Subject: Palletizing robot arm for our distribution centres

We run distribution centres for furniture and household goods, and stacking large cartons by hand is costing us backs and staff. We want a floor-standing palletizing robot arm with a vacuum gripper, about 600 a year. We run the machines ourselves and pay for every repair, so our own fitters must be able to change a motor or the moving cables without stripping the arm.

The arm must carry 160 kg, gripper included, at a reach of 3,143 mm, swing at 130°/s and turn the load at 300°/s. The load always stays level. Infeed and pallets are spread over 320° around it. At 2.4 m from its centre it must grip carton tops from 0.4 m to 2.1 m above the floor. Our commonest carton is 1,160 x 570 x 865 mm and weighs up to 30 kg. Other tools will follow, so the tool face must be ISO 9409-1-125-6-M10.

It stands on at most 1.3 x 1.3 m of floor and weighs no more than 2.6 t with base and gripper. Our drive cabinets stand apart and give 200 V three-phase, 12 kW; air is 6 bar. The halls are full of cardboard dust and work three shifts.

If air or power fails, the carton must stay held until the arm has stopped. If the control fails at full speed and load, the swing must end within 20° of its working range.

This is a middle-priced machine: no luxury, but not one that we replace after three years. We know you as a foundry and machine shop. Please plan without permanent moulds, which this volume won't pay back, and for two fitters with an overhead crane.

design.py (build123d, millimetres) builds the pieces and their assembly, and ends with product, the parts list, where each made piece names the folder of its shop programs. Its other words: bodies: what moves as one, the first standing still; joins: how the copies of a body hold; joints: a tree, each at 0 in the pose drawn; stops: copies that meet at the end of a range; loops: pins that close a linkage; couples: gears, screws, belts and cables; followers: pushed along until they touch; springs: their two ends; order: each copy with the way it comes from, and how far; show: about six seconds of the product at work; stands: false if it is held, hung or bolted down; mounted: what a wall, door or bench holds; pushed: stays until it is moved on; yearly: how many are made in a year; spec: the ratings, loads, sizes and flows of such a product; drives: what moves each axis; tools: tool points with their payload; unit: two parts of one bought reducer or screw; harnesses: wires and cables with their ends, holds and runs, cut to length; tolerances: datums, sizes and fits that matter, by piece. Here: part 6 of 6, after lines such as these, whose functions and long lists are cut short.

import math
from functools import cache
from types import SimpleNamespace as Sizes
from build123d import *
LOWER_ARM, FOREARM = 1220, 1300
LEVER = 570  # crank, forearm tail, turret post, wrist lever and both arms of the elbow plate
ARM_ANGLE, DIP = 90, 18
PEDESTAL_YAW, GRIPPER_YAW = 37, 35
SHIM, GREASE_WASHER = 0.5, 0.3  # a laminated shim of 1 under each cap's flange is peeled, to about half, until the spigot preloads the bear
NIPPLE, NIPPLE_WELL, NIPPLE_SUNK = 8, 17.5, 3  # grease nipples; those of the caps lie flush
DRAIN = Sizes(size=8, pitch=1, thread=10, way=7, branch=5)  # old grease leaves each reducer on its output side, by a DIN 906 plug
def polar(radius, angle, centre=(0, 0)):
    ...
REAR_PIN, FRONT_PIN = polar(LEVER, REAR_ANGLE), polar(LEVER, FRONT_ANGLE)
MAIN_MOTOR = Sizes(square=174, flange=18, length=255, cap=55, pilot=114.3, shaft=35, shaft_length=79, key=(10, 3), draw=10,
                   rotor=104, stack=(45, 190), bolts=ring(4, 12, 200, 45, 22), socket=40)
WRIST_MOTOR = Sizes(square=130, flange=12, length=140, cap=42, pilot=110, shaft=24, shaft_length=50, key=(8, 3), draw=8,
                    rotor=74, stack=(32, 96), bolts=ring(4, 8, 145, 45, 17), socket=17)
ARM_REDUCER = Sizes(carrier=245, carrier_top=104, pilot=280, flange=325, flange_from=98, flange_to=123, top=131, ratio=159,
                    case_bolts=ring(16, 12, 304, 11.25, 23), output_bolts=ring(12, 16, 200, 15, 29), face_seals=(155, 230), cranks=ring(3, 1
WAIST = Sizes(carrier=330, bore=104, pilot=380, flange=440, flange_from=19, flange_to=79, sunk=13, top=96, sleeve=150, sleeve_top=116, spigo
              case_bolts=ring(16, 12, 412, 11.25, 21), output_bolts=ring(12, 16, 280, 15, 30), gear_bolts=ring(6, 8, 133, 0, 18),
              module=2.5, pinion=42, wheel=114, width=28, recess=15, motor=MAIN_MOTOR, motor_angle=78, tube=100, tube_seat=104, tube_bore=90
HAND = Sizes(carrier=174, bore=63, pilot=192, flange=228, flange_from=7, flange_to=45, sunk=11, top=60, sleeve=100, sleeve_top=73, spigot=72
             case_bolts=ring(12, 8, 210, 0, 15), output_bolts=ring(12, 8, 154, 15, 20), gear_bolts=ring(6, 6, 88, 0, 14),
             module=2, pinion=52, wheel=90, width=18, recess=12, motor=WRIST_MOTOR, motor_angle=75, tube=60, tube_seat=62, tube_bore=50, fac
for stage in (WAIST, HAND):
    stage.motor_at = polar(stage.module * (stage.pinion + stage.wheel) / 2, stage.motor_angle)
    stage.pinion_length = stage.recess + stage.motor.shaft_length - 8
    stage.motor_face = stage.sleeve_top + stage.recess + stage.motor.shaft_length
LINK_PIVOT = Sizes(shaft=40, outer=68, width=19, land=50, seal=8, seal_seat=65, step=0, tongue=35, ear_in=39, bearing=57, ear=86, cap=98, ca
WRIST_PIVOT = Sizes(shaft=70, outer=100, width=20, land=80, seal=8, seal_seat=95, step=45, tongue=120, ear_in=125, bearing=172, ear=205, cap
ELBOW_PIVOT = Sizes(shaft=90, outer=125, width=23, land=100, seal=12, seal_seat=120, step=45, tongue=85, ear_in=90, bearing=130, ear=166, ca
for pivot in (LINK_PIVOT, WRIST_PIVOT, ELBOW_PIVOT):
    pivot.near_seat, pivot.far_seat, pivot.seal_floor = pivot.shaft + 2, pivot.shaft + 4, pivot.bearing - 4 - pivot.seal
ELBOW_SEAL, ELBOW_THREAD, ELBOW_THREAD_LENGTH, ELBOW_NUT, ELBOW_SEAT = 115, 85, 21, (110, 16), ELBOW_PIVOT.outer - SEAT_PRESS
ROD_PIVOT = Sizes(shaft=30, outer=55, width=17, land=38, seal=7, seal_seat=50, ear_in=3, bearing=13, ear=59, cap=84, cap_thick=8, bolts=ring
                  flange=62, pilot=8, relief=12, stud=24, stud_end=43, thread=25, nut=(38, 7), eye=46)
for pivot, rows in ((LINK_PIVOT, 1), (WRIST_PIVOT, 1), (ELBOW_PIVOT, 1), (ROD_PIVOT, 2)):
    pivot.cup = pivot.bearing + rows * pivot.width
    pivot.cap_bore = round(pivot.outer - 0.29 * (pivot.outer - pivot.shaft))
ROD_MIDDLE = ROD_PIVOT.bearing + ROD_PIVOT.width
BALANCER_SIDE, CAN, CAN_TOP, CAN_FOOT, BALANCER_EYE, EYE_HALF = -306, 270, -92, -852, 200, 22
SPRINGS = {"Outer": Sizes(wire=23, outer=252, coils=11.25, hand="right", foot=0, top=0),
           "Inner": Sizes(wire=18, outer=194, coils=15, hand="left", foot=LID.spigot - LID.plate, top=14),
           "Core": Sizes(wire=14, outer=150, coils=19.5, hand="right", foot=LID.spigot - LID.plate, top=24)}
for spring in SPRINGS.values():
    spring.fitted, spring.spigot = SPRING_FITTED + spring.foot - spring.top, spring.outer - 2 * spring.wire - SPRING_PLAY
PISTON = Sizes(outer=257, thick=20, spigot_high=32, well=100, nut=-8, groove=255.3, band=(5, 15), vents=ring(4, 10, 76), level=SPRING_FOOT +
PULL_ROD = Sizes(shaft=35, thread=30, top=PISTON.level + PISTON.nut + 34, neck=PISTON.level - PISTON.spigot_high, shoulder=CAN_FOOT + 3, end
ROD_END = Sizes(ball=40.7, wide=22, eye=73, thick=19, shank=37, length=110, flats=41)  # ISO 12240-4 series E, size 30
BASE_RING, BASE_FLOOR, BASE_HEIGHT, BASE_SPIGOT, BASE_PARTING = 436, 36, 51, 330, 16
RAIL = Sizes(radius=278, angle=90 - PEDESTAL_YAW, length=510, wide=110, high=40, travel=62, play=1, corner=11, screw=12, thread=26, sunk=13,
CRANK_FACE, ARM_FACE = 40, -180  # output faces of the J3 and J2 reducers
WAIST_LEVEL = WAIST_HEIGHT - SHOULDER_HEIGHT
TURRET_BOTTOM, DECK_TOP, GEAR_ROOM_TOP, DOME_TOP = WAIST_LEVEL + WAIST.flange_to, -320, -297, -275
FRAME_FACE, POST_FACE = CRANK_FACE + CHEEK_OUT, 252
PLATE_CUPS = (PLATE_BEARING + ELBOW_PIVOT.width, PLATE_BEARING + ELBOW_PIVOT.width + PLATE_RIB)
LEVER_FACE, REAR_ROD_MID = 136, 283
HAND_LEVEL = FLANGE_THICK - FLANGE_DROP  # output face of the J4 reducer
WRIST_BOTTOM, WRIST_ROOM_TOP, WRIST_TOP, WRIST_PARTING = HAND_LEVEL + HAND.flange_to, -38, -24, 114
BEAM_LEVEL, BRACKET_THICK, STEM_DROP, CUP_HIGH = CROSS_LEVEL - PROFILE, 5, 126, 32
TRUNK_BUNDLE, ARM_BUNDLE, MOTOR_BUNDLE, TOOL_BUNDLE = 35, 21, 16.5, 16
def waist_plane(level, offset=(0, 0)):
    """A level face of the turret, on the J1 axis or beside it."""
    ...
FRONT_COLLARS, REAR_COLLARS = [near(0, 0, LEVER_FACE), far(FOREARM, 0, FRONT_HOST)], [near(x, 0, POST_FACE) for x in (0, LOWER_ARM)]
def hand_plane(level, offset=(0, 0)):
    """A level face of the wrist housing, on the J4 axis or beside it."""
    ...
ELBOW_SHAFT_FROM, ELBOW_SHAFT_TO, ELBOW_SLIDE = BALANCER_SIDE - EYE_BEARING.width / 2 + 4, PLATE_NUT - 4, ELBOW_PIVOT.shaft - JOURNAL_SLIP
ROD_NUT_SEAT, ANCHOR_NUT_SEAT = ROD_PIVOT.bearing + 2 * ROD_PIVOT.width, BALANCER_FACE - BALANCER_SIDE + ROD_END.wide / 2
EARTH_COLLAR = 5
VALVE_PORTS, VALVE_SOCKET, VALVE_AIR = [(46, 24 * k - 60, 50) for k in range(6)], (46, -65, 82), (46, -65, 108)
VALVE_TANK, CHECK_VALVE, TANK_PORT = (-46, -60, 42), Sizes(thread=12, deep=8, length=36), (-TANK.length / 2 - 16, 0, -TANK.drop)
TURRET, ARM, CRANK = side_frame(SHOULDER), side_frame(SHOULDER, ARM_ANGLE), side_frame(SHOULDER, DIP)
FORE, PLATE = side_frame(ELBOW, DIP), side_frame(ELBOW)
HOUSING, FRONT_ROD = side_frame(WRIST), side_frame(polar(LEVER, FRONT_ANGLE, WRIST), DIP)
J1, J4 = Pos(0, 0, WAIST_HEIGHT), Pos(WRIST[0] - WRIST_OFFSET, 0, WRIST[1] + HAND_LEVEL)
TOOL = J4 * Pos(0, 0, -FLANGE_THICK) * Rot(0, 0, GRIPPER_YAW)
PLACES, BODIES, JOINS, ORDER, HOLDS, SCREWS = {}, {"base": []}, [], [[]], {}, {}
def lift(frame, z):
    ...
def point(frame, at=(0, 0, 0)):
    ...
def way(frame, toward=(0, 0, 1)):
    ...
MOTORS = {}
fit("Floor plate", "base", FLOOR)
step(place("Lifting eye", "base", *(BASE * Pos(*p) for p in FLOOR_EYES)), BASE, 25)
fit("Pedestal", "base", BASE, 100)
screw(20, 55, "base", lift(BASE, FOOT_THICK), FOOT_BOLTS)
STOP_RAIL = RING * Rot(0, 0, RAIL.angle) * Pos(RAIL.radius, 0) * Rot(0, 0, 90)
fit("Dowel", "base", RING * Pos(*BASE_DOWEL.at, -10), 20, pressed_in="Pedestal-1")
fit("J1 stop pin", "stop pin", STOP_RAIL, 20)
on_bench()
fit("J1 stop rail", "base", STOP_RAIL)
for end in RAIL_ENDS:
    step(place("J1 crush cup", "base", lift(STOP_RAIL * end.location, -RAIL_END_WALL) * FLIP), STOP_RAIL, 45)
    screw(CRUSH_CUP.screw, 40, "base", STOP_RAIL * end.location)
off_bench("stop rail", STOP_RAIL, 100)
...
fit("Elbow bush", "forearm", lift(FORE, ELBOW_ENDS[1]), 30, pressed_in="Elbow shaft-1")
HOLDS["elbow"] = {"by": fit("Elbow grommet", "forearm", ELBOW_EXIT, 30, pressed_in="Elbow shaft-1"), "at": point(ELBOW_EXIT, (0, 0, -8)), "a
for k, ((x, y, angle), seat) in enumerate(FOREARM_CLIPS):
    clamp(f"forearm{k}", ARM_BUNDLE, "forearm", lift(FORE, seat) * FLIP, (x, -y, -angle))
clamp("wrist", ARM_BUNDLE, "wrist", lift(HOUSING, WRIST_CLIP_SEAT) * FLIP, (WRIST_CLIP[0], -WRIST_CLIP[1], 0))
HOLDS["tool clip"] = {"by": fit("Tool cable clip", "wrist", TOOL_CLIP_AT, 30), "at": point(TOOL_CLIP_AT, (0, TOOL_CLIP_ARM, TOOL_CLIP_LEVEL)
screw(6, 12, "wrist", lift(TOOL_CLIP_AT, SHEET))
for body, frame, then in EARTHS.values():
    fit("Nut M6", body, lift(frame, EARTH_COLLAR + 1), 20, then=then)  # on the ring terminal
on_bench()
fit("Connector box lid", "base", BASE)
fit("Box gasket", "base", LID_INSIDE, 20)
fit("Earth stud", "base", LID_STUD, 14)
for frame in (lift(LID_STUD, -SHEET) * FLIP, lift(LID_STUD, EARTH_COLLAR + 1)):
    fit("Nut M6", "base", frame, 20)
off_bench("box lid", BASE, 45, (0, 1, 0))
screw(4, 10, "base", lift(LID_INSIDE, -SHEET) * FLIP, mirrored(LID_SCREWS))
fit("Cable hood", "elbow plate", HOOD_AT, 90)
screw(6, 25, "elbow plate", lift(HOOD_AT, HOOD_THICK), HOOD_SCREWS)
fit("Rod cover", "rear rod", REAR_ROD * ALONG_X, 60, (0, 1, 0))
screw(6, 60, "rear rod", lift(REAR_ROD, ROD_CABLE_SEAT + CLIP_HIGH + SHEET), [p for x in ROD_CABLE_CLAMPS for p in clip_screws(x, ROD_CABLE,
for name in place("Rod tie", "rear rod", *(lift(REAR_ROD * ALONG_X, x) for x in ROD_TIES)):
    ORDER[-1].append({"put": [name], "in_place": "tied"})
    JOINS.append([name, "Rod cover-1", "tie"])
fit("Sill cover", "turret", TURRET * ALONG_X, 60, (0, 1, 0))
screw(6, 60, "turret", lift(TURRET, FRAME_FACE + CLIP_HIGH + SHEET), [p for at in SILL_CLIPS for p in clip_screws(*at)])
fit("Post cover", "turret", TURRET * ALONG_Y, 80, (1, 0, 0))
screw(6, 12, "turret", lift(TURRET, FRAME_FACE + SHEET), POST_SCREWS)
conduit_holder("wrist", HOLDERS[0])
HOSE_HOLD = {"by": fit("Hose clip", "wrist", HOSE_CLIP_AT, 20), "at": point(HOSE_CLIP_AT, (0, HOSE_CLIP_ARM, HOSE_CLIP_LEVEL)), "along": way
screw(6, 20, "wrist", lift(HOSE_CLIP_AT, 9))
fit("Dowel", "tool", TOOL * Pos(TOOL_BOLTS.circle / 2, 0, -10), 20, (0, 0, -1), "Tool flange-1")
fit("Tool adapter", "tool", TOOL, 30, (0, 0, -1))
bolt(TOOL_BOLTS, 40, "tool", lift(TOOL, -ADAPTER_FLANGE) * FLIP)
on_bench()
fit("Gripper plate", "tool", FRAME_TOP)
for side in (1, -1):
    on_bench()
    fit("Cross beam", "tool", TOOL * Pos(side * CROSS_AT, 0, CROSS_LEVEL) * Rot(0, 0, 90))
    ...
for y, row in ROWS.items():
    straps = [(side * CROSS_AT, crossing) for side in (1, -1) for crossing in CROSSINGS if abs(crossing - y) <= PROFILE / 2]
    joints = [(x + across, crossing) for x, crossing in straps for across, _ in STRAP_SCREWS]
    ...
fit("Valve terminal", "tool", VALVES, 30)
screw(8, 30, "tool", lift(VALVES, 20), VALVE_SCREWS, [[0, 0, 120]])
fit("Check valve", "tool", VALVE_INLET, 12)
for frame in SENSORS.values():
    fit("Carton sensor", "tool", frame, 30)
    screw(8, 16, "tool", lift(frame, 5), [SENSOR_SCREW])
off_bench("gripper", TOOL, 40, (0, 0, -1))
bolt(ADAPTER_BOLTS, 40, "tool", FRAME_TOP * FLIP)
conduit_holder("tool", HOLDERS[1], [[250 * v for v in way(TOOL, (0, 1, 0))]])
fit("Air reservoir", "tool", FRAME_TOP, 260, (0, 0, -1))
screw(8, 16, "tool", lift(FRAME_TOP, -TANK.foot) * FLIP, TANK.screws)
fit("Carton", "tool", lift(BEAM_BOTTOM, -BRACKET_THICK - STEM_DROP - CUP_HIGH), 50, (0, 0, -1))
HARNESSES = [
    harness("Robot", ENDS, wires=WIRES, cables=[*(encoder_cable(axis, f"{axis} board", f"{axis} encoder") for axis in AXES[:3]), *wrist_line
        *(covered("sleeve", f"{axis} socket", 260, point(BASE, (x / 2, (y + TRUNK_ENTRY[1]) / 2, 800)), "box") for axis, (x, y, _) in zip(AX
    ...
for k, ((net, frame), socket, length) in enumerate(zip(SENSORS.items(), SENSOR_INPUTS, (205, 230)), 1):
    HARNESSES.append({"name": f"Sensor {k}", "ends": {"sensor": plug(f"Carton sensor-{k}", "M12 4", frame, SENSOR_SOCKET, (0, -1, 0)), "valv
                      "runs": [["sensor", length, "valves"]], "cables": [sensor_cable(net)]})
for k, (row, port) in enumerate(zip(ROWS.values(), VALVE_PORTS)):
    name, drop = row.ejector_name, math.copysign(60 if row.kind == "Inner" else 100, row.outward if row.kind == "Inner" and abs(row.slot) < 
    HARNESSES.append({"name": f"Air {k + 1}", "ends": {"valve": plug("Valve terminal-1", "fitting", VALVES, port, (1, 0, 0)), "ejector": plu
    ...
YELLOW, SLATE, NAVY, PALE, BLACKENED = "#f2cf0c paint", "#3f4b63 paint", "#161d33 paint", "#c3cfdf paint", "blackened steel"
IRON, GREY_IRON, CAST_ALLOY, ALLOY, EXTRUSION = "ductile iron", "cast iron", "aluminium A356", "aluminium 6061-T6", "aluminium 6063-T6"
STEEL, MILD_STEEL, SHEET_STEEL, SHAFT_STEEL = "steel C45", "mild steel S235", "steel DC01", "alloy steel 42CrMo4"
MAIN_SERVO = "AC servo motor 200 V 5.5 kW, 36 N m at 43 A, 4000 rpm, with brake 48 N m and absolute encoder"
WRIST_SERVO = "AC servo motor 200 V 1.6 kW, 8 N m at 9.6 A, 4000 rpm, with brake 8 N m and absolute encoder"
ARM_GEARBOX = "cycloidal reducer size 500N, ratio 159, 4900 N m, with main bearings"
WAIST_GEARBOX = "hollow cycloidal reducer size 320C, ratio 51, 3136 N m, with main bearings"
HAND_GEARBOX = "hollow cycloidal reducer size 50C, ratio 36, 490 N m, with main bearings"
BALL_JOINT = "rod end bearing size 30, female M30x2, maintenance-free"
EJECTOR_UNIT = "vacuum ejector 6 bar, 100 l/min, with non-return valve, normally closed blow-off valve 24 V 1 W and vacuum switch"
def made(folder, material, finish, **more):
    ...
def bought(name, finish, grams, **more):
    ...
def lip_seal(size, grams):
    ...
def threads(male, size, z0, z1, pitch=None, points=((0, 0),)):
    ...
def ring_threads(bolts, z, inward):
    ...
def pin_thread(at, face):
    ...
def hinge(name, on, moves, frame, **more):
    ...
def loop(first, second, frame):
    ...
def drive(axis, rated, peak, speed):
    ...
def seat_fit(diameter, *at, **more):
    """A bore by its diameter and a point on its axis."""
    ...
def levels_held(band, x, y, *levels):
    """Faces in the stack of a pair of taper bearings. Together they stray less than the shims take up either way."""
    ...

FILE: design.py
def ear_faces(x, pivot):
    return levels_held(0.12, x, pivot.outer / 2 + 3, pivot.ear, -pivot.ear)


def tongue_faces(x, pivot):
    return levels_held(0.12, x, pivot.land / 2 + 3, pivot.tongue, -pivot.tongue)


def eye_faces(collars):
    return [{"at": point(collar.location, (0, ROD_PIVOT.outer / 2 + out, z)), "place": 0.1} for collar in collars for out, z in ((3, ROD_PIVOT.ear), (-1, ROD_PIVOT.bearing))]


def cap_drawing(pivot):
    return drawing(*levels_held(0.05, 0, (pivot.cap_bore + pivot.outer) / 4, pivot.cup - pivot.ear - SHIM), datums=[[0, pivot.outer / 2 + 3, 0]])


def stack_drawing(pivot, seat, shoulder):
    """A spacer, or a shaft's collar, between the tongue and a bearing."""
    return drawing(*levels_held(0.05, 0, pivot.land / 2 - 2, shoulder), datums=[[0, pivot.land / 2 - 2, seat]])


def drawing(*features, **more):
    return {"general": "ISO 2768-mK", "features": list(features), **more}


def gearbox_drawing(stage, plane, bottom, pad, *features):
    """The motor's pilot is placed from the reducer's seat, so that the spur stage keeps its backlash."""
    datums = [point(plane(bottom).location, (*polar(stage.pilot / 2 + 3, 45), 0)), point(plane(bottom).location, (stage.pilot / 2, 0, 10))]
    return drawing(seat_fit(stage.pilot, *point(plane(bottom + 10).location)), seat_fit(stage.motor.pilot, *point(plane(pad - 5, stage.motor_at).location), position=0.05), *features, datums=datums)


product = {
    "name": "Four-axis palletizing robot arm, 160 kg, on a pedestal, with vacuum gripper",
    "yearly": 600,
    "pieces": {
        "Floor plate": made("floor_plate", MILD_STEEL, "#33363d paint"),
        "Pedestal": made("pedestal", GREY_IRON, SLATE),
        "Base ring": made("base_ring", GREY_IRON, NAVY),
        "Turret": made("turret", IRON, YELLOW, threads=pin_thread(REAR_PIN, POST_FACE)),
        "Motor plate": made("motor_plate", GREY_IRON, YELLOW),
        "Lower arm": made("lower_arm", IRON, YELLOW),
        "Crank": made("crank", IRON, YELLOW),
        "Drive link": made("drive_link", IRON, YELLOW),
        "Forearm": made("forearm", IRON, YELLOW),
        "Elbow plate": made("elbow_plate", CAST_ALLOY, YELLOW, threads=pin_thread(REAR_PIN, POST_FACE)),
        "Cable hood": made("cable_hood", CAST_ALLOY, YELLOW),
        "Front rod": made("front_rod", IRON, YELLOW),
        "Rear rod": made("rear_rod", IRON, YELLOW),
        "Wrist housing": made("wrist_housing", CAST_ALLOY, YELLOW, threads=pin_thread(FRONT_PIN, LEVER_FACE)),
        "Link pin": made("link_pin", SHAFT_STEEL, "steel"),
        "Wrist shaft": made("wrist_shaft", SHAFT_STEEL, "steel"),
        "Elbow shaft": made("elbow_shaft", SHAFT_STEEL, "steel", threads=threads(True, ELBOW_THREAD, ELBOW_SHAFT_FROM - ELBOW_THREAD_LENGTH, ELBOW_SHAFT_FROM - 3, 2) + threads(True, ELBOW_THREAD, ELBOW_SHAFT_TO + 3, ELBOW_SHAFT_TO + ELBOW_THREAD_LENGTH, 2)),
        "Rod pin": made("rod_pin", SHAFT_STEEL, "steel", threads=threads(True, ROD_PIVOT.stud, -ROD_PIVOT.stud_end, -ROD_PIVOT.pilot - 3) + threads(True, ROD_PIVOT.thread, ROD_NUT_SEAT - 0.5, ROD_NUT_SEAT + 9, 1.5)),
        "Anchor pin": made("anchor_pin", SHAFT_STEEL, "steel", threads=threads(True, ROD_PIVOT.thread, ANCHOR_NUT_SEAT - 0.5, ANCHOR_NUT_SEAT + 9, 1.5)),
        "J1 stop pin": made("stop_pin", SHAFT_STEEL, BLACKENED),
        "J1 stop rail": made("stop_rail", STEEL, BLACKENED),
        "Link spacer": made("link_spacer", STEEL, "steel"),
        "Wrist spacer": made("wrist_spacer", STEEL, "steel"),
        "Elbow spacer": made("elbow_spacer", STEEL, "steel"),
        "Rod cap": made("rod_cap", STEEL, BLACKENED),
        "Link cap": made("link_cap", STEEL, BLACKENED),
        "Wrist cap": made("wrist_cap", STEEL, BLACKENED),
        "Elbow seal ring": made("elbow_seal_ring", STEEL, BLACKENED),
        "J1 cable tube": made("waist_tube", STEEL, BLACKENED),
        "J4 cable tube": made("hand_tube", STEEL, BLACKENED),
        "Tool flange": made("tool_flange", STEEL, BLACKENED),
        "Tool adapter": made("tool_adapter", ALLOY, "aluminium"),
        "J1 pinion": made("waist_pinion", SHAFT_STEEL, "steel"),
        "J4 pinion": made("hand_pinion", SHAFT_STEEL, "steel"),
        "J1 centre gear": made("waist_wheel", SHAFT_STEEL, "steel"),
        "J4 centre gear": made("hand_wheel", SHAFT_STEEL, "steel"),
        "Rod cover": made("rod_cover", SHEET_STEEL, YELLOW),
        "Sill cover": made("sill_cover", SHEET_STEEL, YELLOW),
        "Post cover": made("post_cover", SHEET_STEEL, YELLOW),
        "Harness bracket": made("harness_bracket", SHEET_STEEL, YELLOW),
        "Wrist bracket": made("wrist_bracket", SHEET_STEEL, YELLOW),
        "Index bracket": made("index_bracket", SHEET_STEEL, YELLOW),
        "J1 pointer": made("waist_pointer", SHEET_STEEL, YELLOW),
        "Connector box": made("connector_box", SHEET_STEEL, PALE),
        "Connector box lid": made("connector_box_lid", SHEET_STEEL, PALE),
        "Box side": made("box_side", SHEET_STEEL, PALE),
        "Box gasket": made("box_gasket", "foam", "black rubber"),
        "Gripper plate": made("gripper_plate", ALLOY, "aluminium"),
        "Cup bracket": made("cup_bracket", "aluminium 5052-H32", "aluminium"),
        "Beam strap": made("beam_strap", MILD_STEEL, "zinc steel"),
        "Inner beam": made("inner_beam", EXTRUSION, "aluminium"),
        "Outer beam": made("outer_beam", EXTRUSION, "aluminium"),
        "Cross beam": made("cross_beam", EXTRUSION, "aluminium"),
        "Encoder board": made("encoder_board", "FR4", "#1d6b3a paint"),
        "Balancer tube": made("balancer_tube", "structural steel S355", YELLOW),
        "Balancer head": made("balancer_head", STEEL, YELLOW),
        "Balancer foot": made("balancer_foot", STEEL, YELLOW),
        "Balancer eye": made("balancer_eye", STEEL, YELLOW),
        "Balancer piston": made("balancer_piston", STEEL, BLACKENED),
        "Pull rod": made("pull_rod", SHAFT_STEEL, "steel", threads=threads(True, PULL_ROD.thread, PULL_ROD.end, CAN_FOOT) + threads(True, PULL_ROD.thread, PISTON.level + PISTON.nut - 2, PULL_ROD.top)),
        "Balancer spacer": made("balancer_spacer", STEEL, BLACKENED),
        "Outer spring": made("outer_spring", "spring steel", "steel"),
        "Inner spring": made("inner_spring", "spring steel", "steel"),
        "Core spring": made("core_spring", "spring steel", "steel"),
        "Spring guide": made("spring_guide", "acetal (POM)", "white plastic"),
        "Plate pin": made("plate_pin", SHAFT_STEEL, BLACKENED, threads=threads(True, ROD_PIVOT.thread, ROD_NUT_SEAT - 0.5, ROD_NUT_SEAT + 9, 1.5)),
        "J1 crush cup": made("crush_cup", MILD_STEEL, BLACKENED),
        "Twin bracket": made("twin_bracket", "aluminium 5052-H32", "aluminium"),
        "Main motor housing": bought(MAIN_SERVO, "#17181b paint", 7500),
        "Main motor stator": bought(MAIN_SERVO, "copper", 13500),
        "Main motor rotor": bought(MAIN_SERVO, "steel", 10500, threads=threads(False, MAIN_MOTOR.draw, -MAIN_MOTOR.shaft_length, 26 - MAIN_MOTOR.shaft_length)),
        "Main motor bearing": bought(MAIN_SERVO, "steel", 350),
        "Main motor brake": bought(MAIN_SERVO, "zinc steel", 2900),
        "Main motor encoder": bought(MAIN_SERVO, "black plastic", 350),
        "Main motor cap": bought(MAIN_SERVO, "#c8102e plastic", 450),
        "Wrist motor housing": bought(WRIST_SERVO, "#17181b paint", 1900),
        "Wrist motor stator": bought(WRIST_SERVO, "copper", 3000),
        "Wrist motor rotor": bought(WRIST_SERVO, "steel", 2300, threads=threads(False, WRIST_MOTOR.draw, -WRIST_MOTOR.shaft_length, 26 - WRIST_MOTOR.shaft_length)),
        "Wrist motor bearing": bought(WRIST_SERVO, "steel", 130),
        "Wrist motor brake": bought(WRIST_SERVO, "zinc steel", 900),
        "Wrist motor encoder": bought(WRIST_SERVO, "black plastic", 300),
        "Wrist motor cap": bought(WRIST_SERVO, "#c8102e plastic", 240),
        "Main motor O-ring": {"bought": "ORING 111x2", "material": "rubber NBR"},
        "Wrist motor O-ring": {"bought": "ORING 106.7x2", "material": "rubber NBR"},
        "Arm reducer case": bought(ARM_GEARBOX, YELLOW, 17000),
        "Arm reducer carrier": bought(ARM_GEARBOX, "steel", 35000),
        "Arm reducer input gear": bought(ARM_GEARBOX, "steel", 1400),
        "Arm reducer O-ring": {"bought": "ORING 275x3", "material": "rubber NBR"},
        "J1 reducer case": bought(WAIST_GEARBOX, NAVY, 30000),
        "J1 reducer carrier": bought(WAIST_GEARBOX, BLACKENED, 46000, threads=ring_threads(WAIST.output_bolts, 0, 1)),
        "J1 reducer input": bought(WAIST_GEARBOX, "steel", 3500, threads=ring_threads(WAIST.gear_bolts, WAIST.sleeve_top, -1)),
        "J1 reducer O-ring": {"bought": "ORING 375x3", "material": "rubber NBR"},
        "J4 reducer case": bought(HAND_GEARBOX, YELLOW, 5000),
        "J4 reducer carrier": bought(HAND_GEARBOX, BLACKENED, 8000, threads=ring_threads(HAND.output_bolts, 0, 1)),
        "J4 reducer input": bought(HAND_GEARBOX, "steel", 1500, threads=ring_threads(HAND.gear_bolts, HAND.sleeve_top, -1)),
        "J4 reducer O-ring": {"bought": "ORING 187x3", "material": "rubber NBR"},
        "Face O-ring 100": {"bought": "ORING 100x3", "material": "rubber NBR"},
        "Face O-ring 155": {"bought": "ORING 155x3", "material": "rubber NBR"},
        "Face O-ring 230": {"bought": "ORING 230x3", "material": "rubber NBR"},
        "Face O-ring 245": {"bought": "ORING 245x3", "material": "rubber NBR"},
        "J1 pinion washer": bought("shaft end washer 10.5 x 45 x 4", BLACKENED, 47),
        "J4 pinion washer": bought("shaft end washer 8.4 x 34 x 4", BLACKENED, 27),
        "Anchor washer": bought("shaft end washer 13 x 60 x 5", BLACKENED, 105),
        "Link bearing cone": bought("taper roller bearing 32008 40 x 68 x 19", "steel", 180),
        "Link bearing cup": bought("taper roller bearing 32008 40 x 68 x 19", "steel", 90),
        "Link seal": lip_seal("50 x 65 x 8", 20),
        "Wrist bearing cone": bought("taper roller bearing 32914 70 x 100 x 20", "steel", 330),
        "Wrist bearing cup": bought("taper roller bearing 32914 70 x 100 x 20", "steel", 160),
        "Wrist seal": lip_seal("80 x 95 x 8", 40),
        "Elbow bearing cone": bought("taper roller bearing 32918 90 x 125 x 23", "steel", 560),
        "Elbow bearing cup": bought("taper roller bearing 32918 90 x 125 x 23", "steel", 270),
        "Elbow seal": lip_seal("100 x 120 x 12", 70),
        "Rod bearing cone": bought("taper roller bearing 32006 30 x 55 x 17", "steel", 115),
        "Rod bearing cup": bought("taper roller bearing 32006 30 x 55 x 17", "steel", 55),
        "Rod seal": lip_seal("38 x 50 x 7", 10),
        "Link shim": bought("laminated end-cap shim for a 68 bore, 1 thick in leaves of 0.05", "steel", 15),
        "Wrist shim": bought("laminated end-cap shim for a 100 bore, 1 thick in leaves of 0.05", "steel", 33),
        "Elbow shim": bought("laminated end-cap shim for a 125 bore, 1 thick in leaves of 0.05", "steel", 40),
        "Rod shim": bought("laminated end-cap shim for a 55 bore, 1 thick in leaves of 0.05", "steel", 12),
        "Elbow grease washer": bought("steel sealing washer for bearing 32918, clamped inside", "zinc steel", 9),
        "Eye bearing inner ring": bought("ball bearing 61918-2RS 90 x 125 x 18", "steel", 350),
        "Eye bearing outer ring": bought("ball bearing 61918-2RS 90 x 125 x 18", "steel", 230),
        "Rod end": bought(BALL_JOINT, "zinc steel", 880, threads=[{"male": False, "d": PULL_ROD.thread, "pitch": 2, "from": [ROD_END.length, 0, 0], "to": [ROD_END.length - 50, 0, 0]}]),
        "Rod end ball": bought(BALL_JOINT, "chrome", 80),
        "Rod bush": bought("dry bearing bush 35 x 39 x 20, steel with PTFE", "steel", 35),
        "Guide band": bought("piston guide strip 9.7 x 1.5, PTFE with bronze", "#6b4a2b plastic", 36, material="PTFE", flexible=True),
        "Piston nut": bought("self-locking nut DIN 985 M30x2", "zinc steel", 230, threads=threads(False, PULL_ROD.thread, 0, 30)),
        "Jam nut": bought("thin nut ISO 8675 M30x2", "zinc steel", 130, threads=threads(False, PULL_ROD.thread, 0, 15)),
        "Clinch nut": {"bought": "CLINCH M4"},
        "Countersunk screw M8x16, thread lock": {"bought": "ISO10642 M8x16", "finish": "zinc steel"},
        "Grease plug": bought("screw plug M8 with captive seal", "zinc steel", 5, threads=threads(True, 8, 0, -8)),
        "Drain plug": bought("taper screw plug DIN 906 M8x1", "zinc steel", 2, threads=threads(True, DRAIN.size, 0, -8, DRAIN.pitch)),
        "Lifting eye": bought("lifting eye bolt M20 x 22", BLACKENED, 440, threads=threads(True, 20, 0, -22)),
        "Plate seal": lip_seal("100 x 115 x 9", 40),
        "Hub seal": lip_seal("100 x 130 x 12", 80),
        "Wrist shaft plug": bought("sealing cap 50 x 7, NBR on steel", "black rubber", 20, material="rubber NBR"),
        "J1 tube seal": lip_seal("100 x 125 x 13", 75),
        "J4 tube seal": lip_seal("60 x 80 x 8", 28),
        "Locknut KM5": bought("self-locking shaft nut KM5 M25x1.5", "steel", 28, threads=threads(False, ROD_PIVOT.thread, 0, ROD_PIVOT.nut[1], 1.5)),
        "Locknut KM17": bought("self-locking shaft nut KM17 M85x2", "steel", 450, threads=threads(False, ELBOW_THREAD, 0, ELBOW_NUT[1], 2)),
        "Nut M6": {"bought": "ISO4032 M6"},
        "Thin nut M16": {"bought": "ISO4035 M16x1.5"},
        "Thin nut M25": bought("gland lock nut M25x1.5", "nickel", 10, threads=threads(False, 25, 0, 4, 1.5)),
        "Thin nut M40": bought("gland lock nut M40x1.5", "nickel", 24, threads=threads(False, 40, 0, 5, 1.5)),
        "Dowel": {"bought": "ISO2338 10x20"},
        "Standoff": {"bought": "STANDOFF M3x8"},
        "Buffer": bought("stop buffer 46 x 22 with M10 stud", "black rubber", 70, material="rubber NR", threads=threads(True, 10, 0, -16)),
        "Grease nipple": bought("grease nipple DIN 71412 A M8", "zinc steel", 7, threads=threads(True, 8, 0, -8)),
        "Cap nipple": bought("flush grease nipple DIN 3405 A M8", BLACKENED, 3, threads=threads(True, NIPPLE, 0, -5)),
        "Window plug": bought("oval blanking plug 95 x 62", "#b9bfae plastic", 24, material="TPE"),
        "Earth stud": bought("earth stud M6 with toothed collar", "zinc steel", 10, threads=threads(True, 6, 0, -10) + threads(True, 6, EARTH_COLLAR, EARTH_COLLAR + 10)),
        "Conduit holder": bought("holder for 42 mm conduit, with a hose clip", "black plastic", 70, material="PA6-GF30"),
        "Trunk clamp": bought(f"split cable clamp {TRUNK_BUNDLE} mm", "black plastic", 80, material="PA6-GF30"),
        "Arm cable clamp": bought(f"split cable clamp {ARM_BUNDLE} mm", "black plastic", 80, material="PA6-GF30"),
        "Motor cable clamp": bought(f"split cable clamp {MOTOR_BUNDLE} mm", "black plastic", 80, material="PA6-GF30"),
        "Tool cable clip": bought(f"rubber-lined P-clip DIN 3016, {TOOL_BUNDLE} mm", "zinc steel", 12),
        "Hose clip": bought("stand-off clamp for 10 mm hose", "black plastic", 12, material="PA6-GF30"),
        "Rod tie": bought("cable tie 9 x 430", "black plastic", 6, material="PA6", flexible=True),
        "Elbow bush": bought("split edge protection bush for a 66 mm bore", "black rubber", 32, material="rubber NBR"),
        "Elbow grommet": bought(f"split strain relief grommet {ARM_BUNDLE} mm", "black rubber", 90, material="rubber NBR"),
        "Box grommet": bought(f"split strain relief grommet {TRUNK_BUNDLE} mm", "black rubber", 26, material="rubber NBR"),
        "Power socket": bought("M40 panel socket, 6 crimp contacts, 70 A 630 V", "nickel", 190, threads=threads(True, 40, 0, -16, 1.5)),
        "J4 power socket": bought("M23 panel socket, 6 crimp contacts, 28 A 630 V", "nickel", 70, threads=threads(True, 25, 0, -16, 1.5)),
        "Signal socket": bought("M23 panel socket, 12 crimp contacts", "nickel", 60, threads=threads(True, 25, 0, -16, 1.5)),
        "Tool socket": bought("M12 panel feed-through, 12 pins", "nickel", 32, threads=threads(True, 16, 0, -16, 1.5)),
        "Air inlet": bought("push-in bulkhead fitting for 10 mm hose", "nickel", 30, threads=threads(True, 16, 0, -16, 1.5)),
        "Air outlet": bought("push-in elbow block for 10 mm hose", "black plastic", 45, threads=threads(True, 6, 0, -10)),
        "Battery box": bought("encoder back-up battery box, 4 C cells, 6 V 7 Ah", "black plastic", 340),
        "Terminal box": bought("terminal box 340 x 245 x 200 for tool signals and air", PALE, 7500),
        "Slot nut": bought("T-slot nut 8 M8", "zinc steel", 14, threads=threads(False, 8, 3, -7)),
        "End cap 40": bought("profile end cap 40 x 40", "black plastic", 6, material="PA6"),
        "End cap 80": bought("profile end cap 80 x 40", "black plastic", 12, material="PA6"),
        "Spring stem": bought("level compensator M16x1.5, 50 stroke, side port", "chrome", 170, threads=threads(True, 16, 30, 0, 1.5) + threads(False, 10, -STEM_DROP, 12 - STEM_DROP)),
        "Suction cup": bought("bellows suction cup 78 mm with M10 nipple", "#1e4fa8 plastic", 45, material="TPU", threads=threads(True, 10, 0, 9)),
        "Ejector": bought(f"{EJECTOR_UNIT}, eight ports", "#2a6fc9 paint", 320),
        "Outer ejector": bought(f"{EJECTOR_UNIT}, four ports", "#2a6fc9 paint", 300),
        "Check valve": bought("screw-in non-return valve M12x1.5 for 10 mm hose", "nickel", 45, threads=threads(True, CHECK_VALVE.thread, 0, -CHECK_VALVE.deep, 1.5)),
        "Air reservoir": bought("aluminium air reservoir 9.3 litres, 16 bar, with feet and push-in port", "aluminium", 3000),
        "Valve terminal": bought("valve terminal, six 3/2 valves 24 V 1 W, normally open, with pressure switch and eight sensor inputs", "black plastic", 1700,
                                 threads=[{"male": False, "d": CHECK_VALVE.thread, "pitch": 1.5, "from": list(VALVE_AIR), "to": [VALVE_AIR[0] - CHECK_VALVE.deep - 3, *VALVE_AIR[1:]]}]),
        "Carton sensor": bought("photoelectric sensor 24 V on its stand", "black plastic", 150),
        "Carton": bought("carton 1160 x 570 x 865", "#b08258 paint", 6000, material="card", prop=True),
        **{piece: {"bought": f"ISO4762 M{size}x{length}", "finish": BLACKENED} for piece, (size, length) in SCREWS.items()},
    },
    "bodies": BODIES,
    "joins": JOINS,

    "joints": [
        hinge("J1", "base", "turret", lift(J1, 50), range=[-180, 180]),
        hinge("J2", "turret", "lower arm", lift(TURRET, ARM_FACE - 60), range=[-44, 100], after={"J3": 7}),
        hinge("J3", "turret", "crank", lift(TURRET, CRANK_FACE + 60), range=[-10 - DIP, 126 - DIP], after={"J2": 64}),
        hinge("elbow", "lower arm", "forearm", FORE),
        hinge("crank pin", "crank", "drive link", CRANK_PIN),
        hinge("plate pivot", "forearm", "elbow plate", lift(PLATE, sum(PLATE_CUPS) / 2)),
        hinge("post pin", "turret", "rear rod", lift(REAR_PINS[0][1], ROD_MIDDLE)),
        hinge("wrist pivot", "forearm", "wrist", HOUSING),
        hinge("front pin", "elbow plate", "front rod", lift(FRONT_ROD_PIN, ROD_MIDDLE)),
        hinge("J4", "wrist", "tool", lift(J4, 30), range=[-270 - GRIPPER_YAW, 270 - GRIPPER_YAW]),  # 270 each way from the zero of J4
        hinge("balancer eye", "forearm", "balancer", BALANCER_TOP),
        {"name": "balancer stroke", "type": "slide", "on": "balancer", "moves": "pull rod", "at": point(BALANCER, (0, 0, CAN_FOOT)), "axis": way(BALANCER, (0, 0, -1))},
        {"name": "J1 stop", "type": "slide", "on": "base", "moves": "stop pin", "at": point(STOP_RAIL, (0, 0, RAIL.high / 2)), "axis": way(STOP_RAIL, (1, 0, 0)), "range": [-RAIL.travel, RAIL.travel]},
        hinge("J1 centre gear", "turret", "J1 centre gear", lift(J1, WAIST.top)),
        hinge("J4 centre gear", "wrist", "J4 centre gear", lift(J4, HAND.top)),
        *(hinge(f"{axis} rotor", "wrist" if axis == "J4" else "turret", f"{axis} rotor", motor.frame) for axis, motor in MOTORS.items()),
    ],
    "stops": [{"joint": "J1 stop", "at": end, "between": ["J1 stop pin-1", f"J1 crush cup-{k}"]} for k, end in enumerate((-RAIL.travel, RAIL.travel), 1)],
    "followers": [{"joint": "J1 stop", "between": ["J1 stop pin-1", "Turret-1"], "pushed": True}],
    "loops": [loop("drive link", "forearm", TAIL_PIN), loop("rear rod", "elbow plate", lift(REAR_PINS[1][1], ROD_MIDDLE)), loop("front rod", "wrist", lift(LEVER_PIN, ROD_MIDDLE)),
              loop("pull rod", "turret", ANCHOR_BALL)],
    "springs": [{"copy": f"{kind} spring-1", "from": ["balancer", point(seat)], "to": ["pull rod", point(seat, (0, 0, SPRINGS[kind].fitted))]} for kind, seat in SPRING_FEET.items()],
    "couples": [
        {"follows": "J1 centre gear", "drive": "J1", "ratio": WAIST.ratio, "between": ["J1 reducer input-1", "J1 reducer carrier-1"], "unit": True},
        {"follows": "J1 rotor", "drive": "J1 centre gear", "ratio": -WAIST.wheel / WAIST.pinion, "between": ["J1 pinion-1", "J1 centre gear-1"]},
        {"follows": "J2 rotor", "drive": "J2", "ratio": -ARM_REDUCER.ratio, "between": ["Arm reducer input gear-1", "Arm reducer carrier-1"], "unit": True},
        {"follows": "J3 rotor", "drive": "J3", "ratio": ARM_REDUCER.ratio, "between": ["Arm reducer input gear-2", "Arm reducer carrier-2"], "unit": True},
        {"follows": "J4 centre gear", "drive": "J4", "ratio": -HAND.ratio, "between": ["J4 reducer input-1", "J4 reducer carrier-1"], "unit": True},
        {"follows": "J4 rotor", "drive": "J4 centre gear", "ratio": -HAND.wheel / HAND.pinion, "between": ["J4 pinion-1", "J4 centre gear-1"]},
    ],
    # With 160 kg at the flange J3 holds 3010 N m at most, and J2 3760 N m beside its balancer (7590 without).
    "drives": [drive("J1", 3136, 7840, 130), drive("J2", 4860, 12250, 130), drive("J3", 4860, 12250, 135), drive("J4", 400, 1200, 300)],
    "tools": [{"on": "Tool flange-1", "at": point(TOOL), "payload_kg": 160}],
    "tolerances": {
        "Base ring": drawing(seat_fit(WAIST.carrier, 0, 0, BASE_FLOOR + 5)),
        "Turret": gearbox_drawing(WAIST, waist_plane, TURRET_BOTTOM, WAIST_LEVEL + WAIST.motor_face, seat_fit(ARM_REDUCER.pilot, 0, 0, CRANK_FACE + 80), seat_fit(ARM_REDUCER.pilot, 0, 0, ARM_FACE - 80)),
        "Motor plate": drawing(seat_fit(ARM_REDUCER.pilot, 0, 0, 5)),
        "Lower arm": drawing(seat_fit(ARM_REDUCER.carrier, 0, 0, ARM_FACE - 3), *ear_faces(LOWER_ARM, ELBOW_PIVOT)),
        "Crank": drawing(seat_fit(ARM_REDUCER.carrier, 0, 0, CRANK_FACE + 3), *ear_faces(LEVER, LINK_PIVOT)),
        "Wrist housing": gearbox_drawing(HAND, hand_plane, WRIST_BOTTOM, HAND_LEVEL + HAND.motor_face, *ear_faces(0, WRIST_PIVOT)),
        "Forearm": drawing(*ear_faces(LEVER, LINK_PIVOT), *tongue_faces(0, ELBOW_PIVOT), *tongue_faces(-FOREARM, WRIST_PIVOT)),
        "Drive link": drawing(*tongue_faces(0, LINK_PIVOT), *tongue_faces(LOWER_ARM, LINK_PIVOT)),
        "Front rod": drawing(*eye_faces(FRONT_COLLARS)),
        "Rear rod": drawing(*eye_faces(REAR_COLLARS)),
        **{piece: cap_drawing(pivot) for piece, pivot in (("Link cap", LINK_PIVOT), ("Wrist cap", WRIST_PIVOT), ("Elbow seal ring", ELBOW_PIVOT), ("Rod cap", ROD_PIVOT))},
        **{piece: stack_drawing(pivot, -pivot.tongue, -pivot.bearing) for piece, pivot in (("Link pin", LINK_PIVOT), ("Wrist shaft", WRIST_PIVOT), ("Elbow shaft", ELBOW_PIVOT))},
        **{piece: stack_drawing(pivot, 0, pivot.bearing - pivot.tongue) for piece, pivot in (("Link spacer", LINK_PIVOT), ("Wrist spacer", WRIST_PIVOT), ("Elbow spacer", ELBOW_PIVOT))},
    },
    "harnesses": HARNESSES,
    "order": ORDER[0],
    # The arm draws in before it swings. The controller sets the acceleration of J1 by load and reach, within its rated torque:
    # with 160 kg, 160 degrees/s2 drawn in (1100 kg m2) and 55 at full reach (3200 kg m2).
    "show": [
        {"move": {"J1": 0, "J2": 26, "J3": 18, "J4": 0}, "seconds": 0.8},
        {"move": {"J1": 0, "J2": 0, "J3": -10, "J4": 0}, "seconds": 0.8},
        {"move": {"J1": 60, "J2": 0, "J3": -10, "J4": -90}, "seconds": 1.5},
        {"move": {"J1": 60, "J2": 74, "J3": 3, "J4": -90}, "seconds": 1.2},
        {"move": {"J1": 60, "J2": 0, "J3": 0, "J4": -90}, "seconds": 1.2},
        {"move": {"J1": 0, "J2": 0, "J3": 0, "J4": 0}, "seconds": 1.5},
    ],
    "stands": False,
    "mounted": ["Floor plate-1"],
    "spec": {"grams": 2135000, "volts": 200, "watts": 12000, "mates": [["Tool flange-1", "PCD 125"]],
             "flows": [{"of": "air", "bar": 6, "in": point(BOX_AIR, (0, 0, 16)), "out": point(WRIST_AIR, (-24, 0, 22)), "bore": 6}]},
}
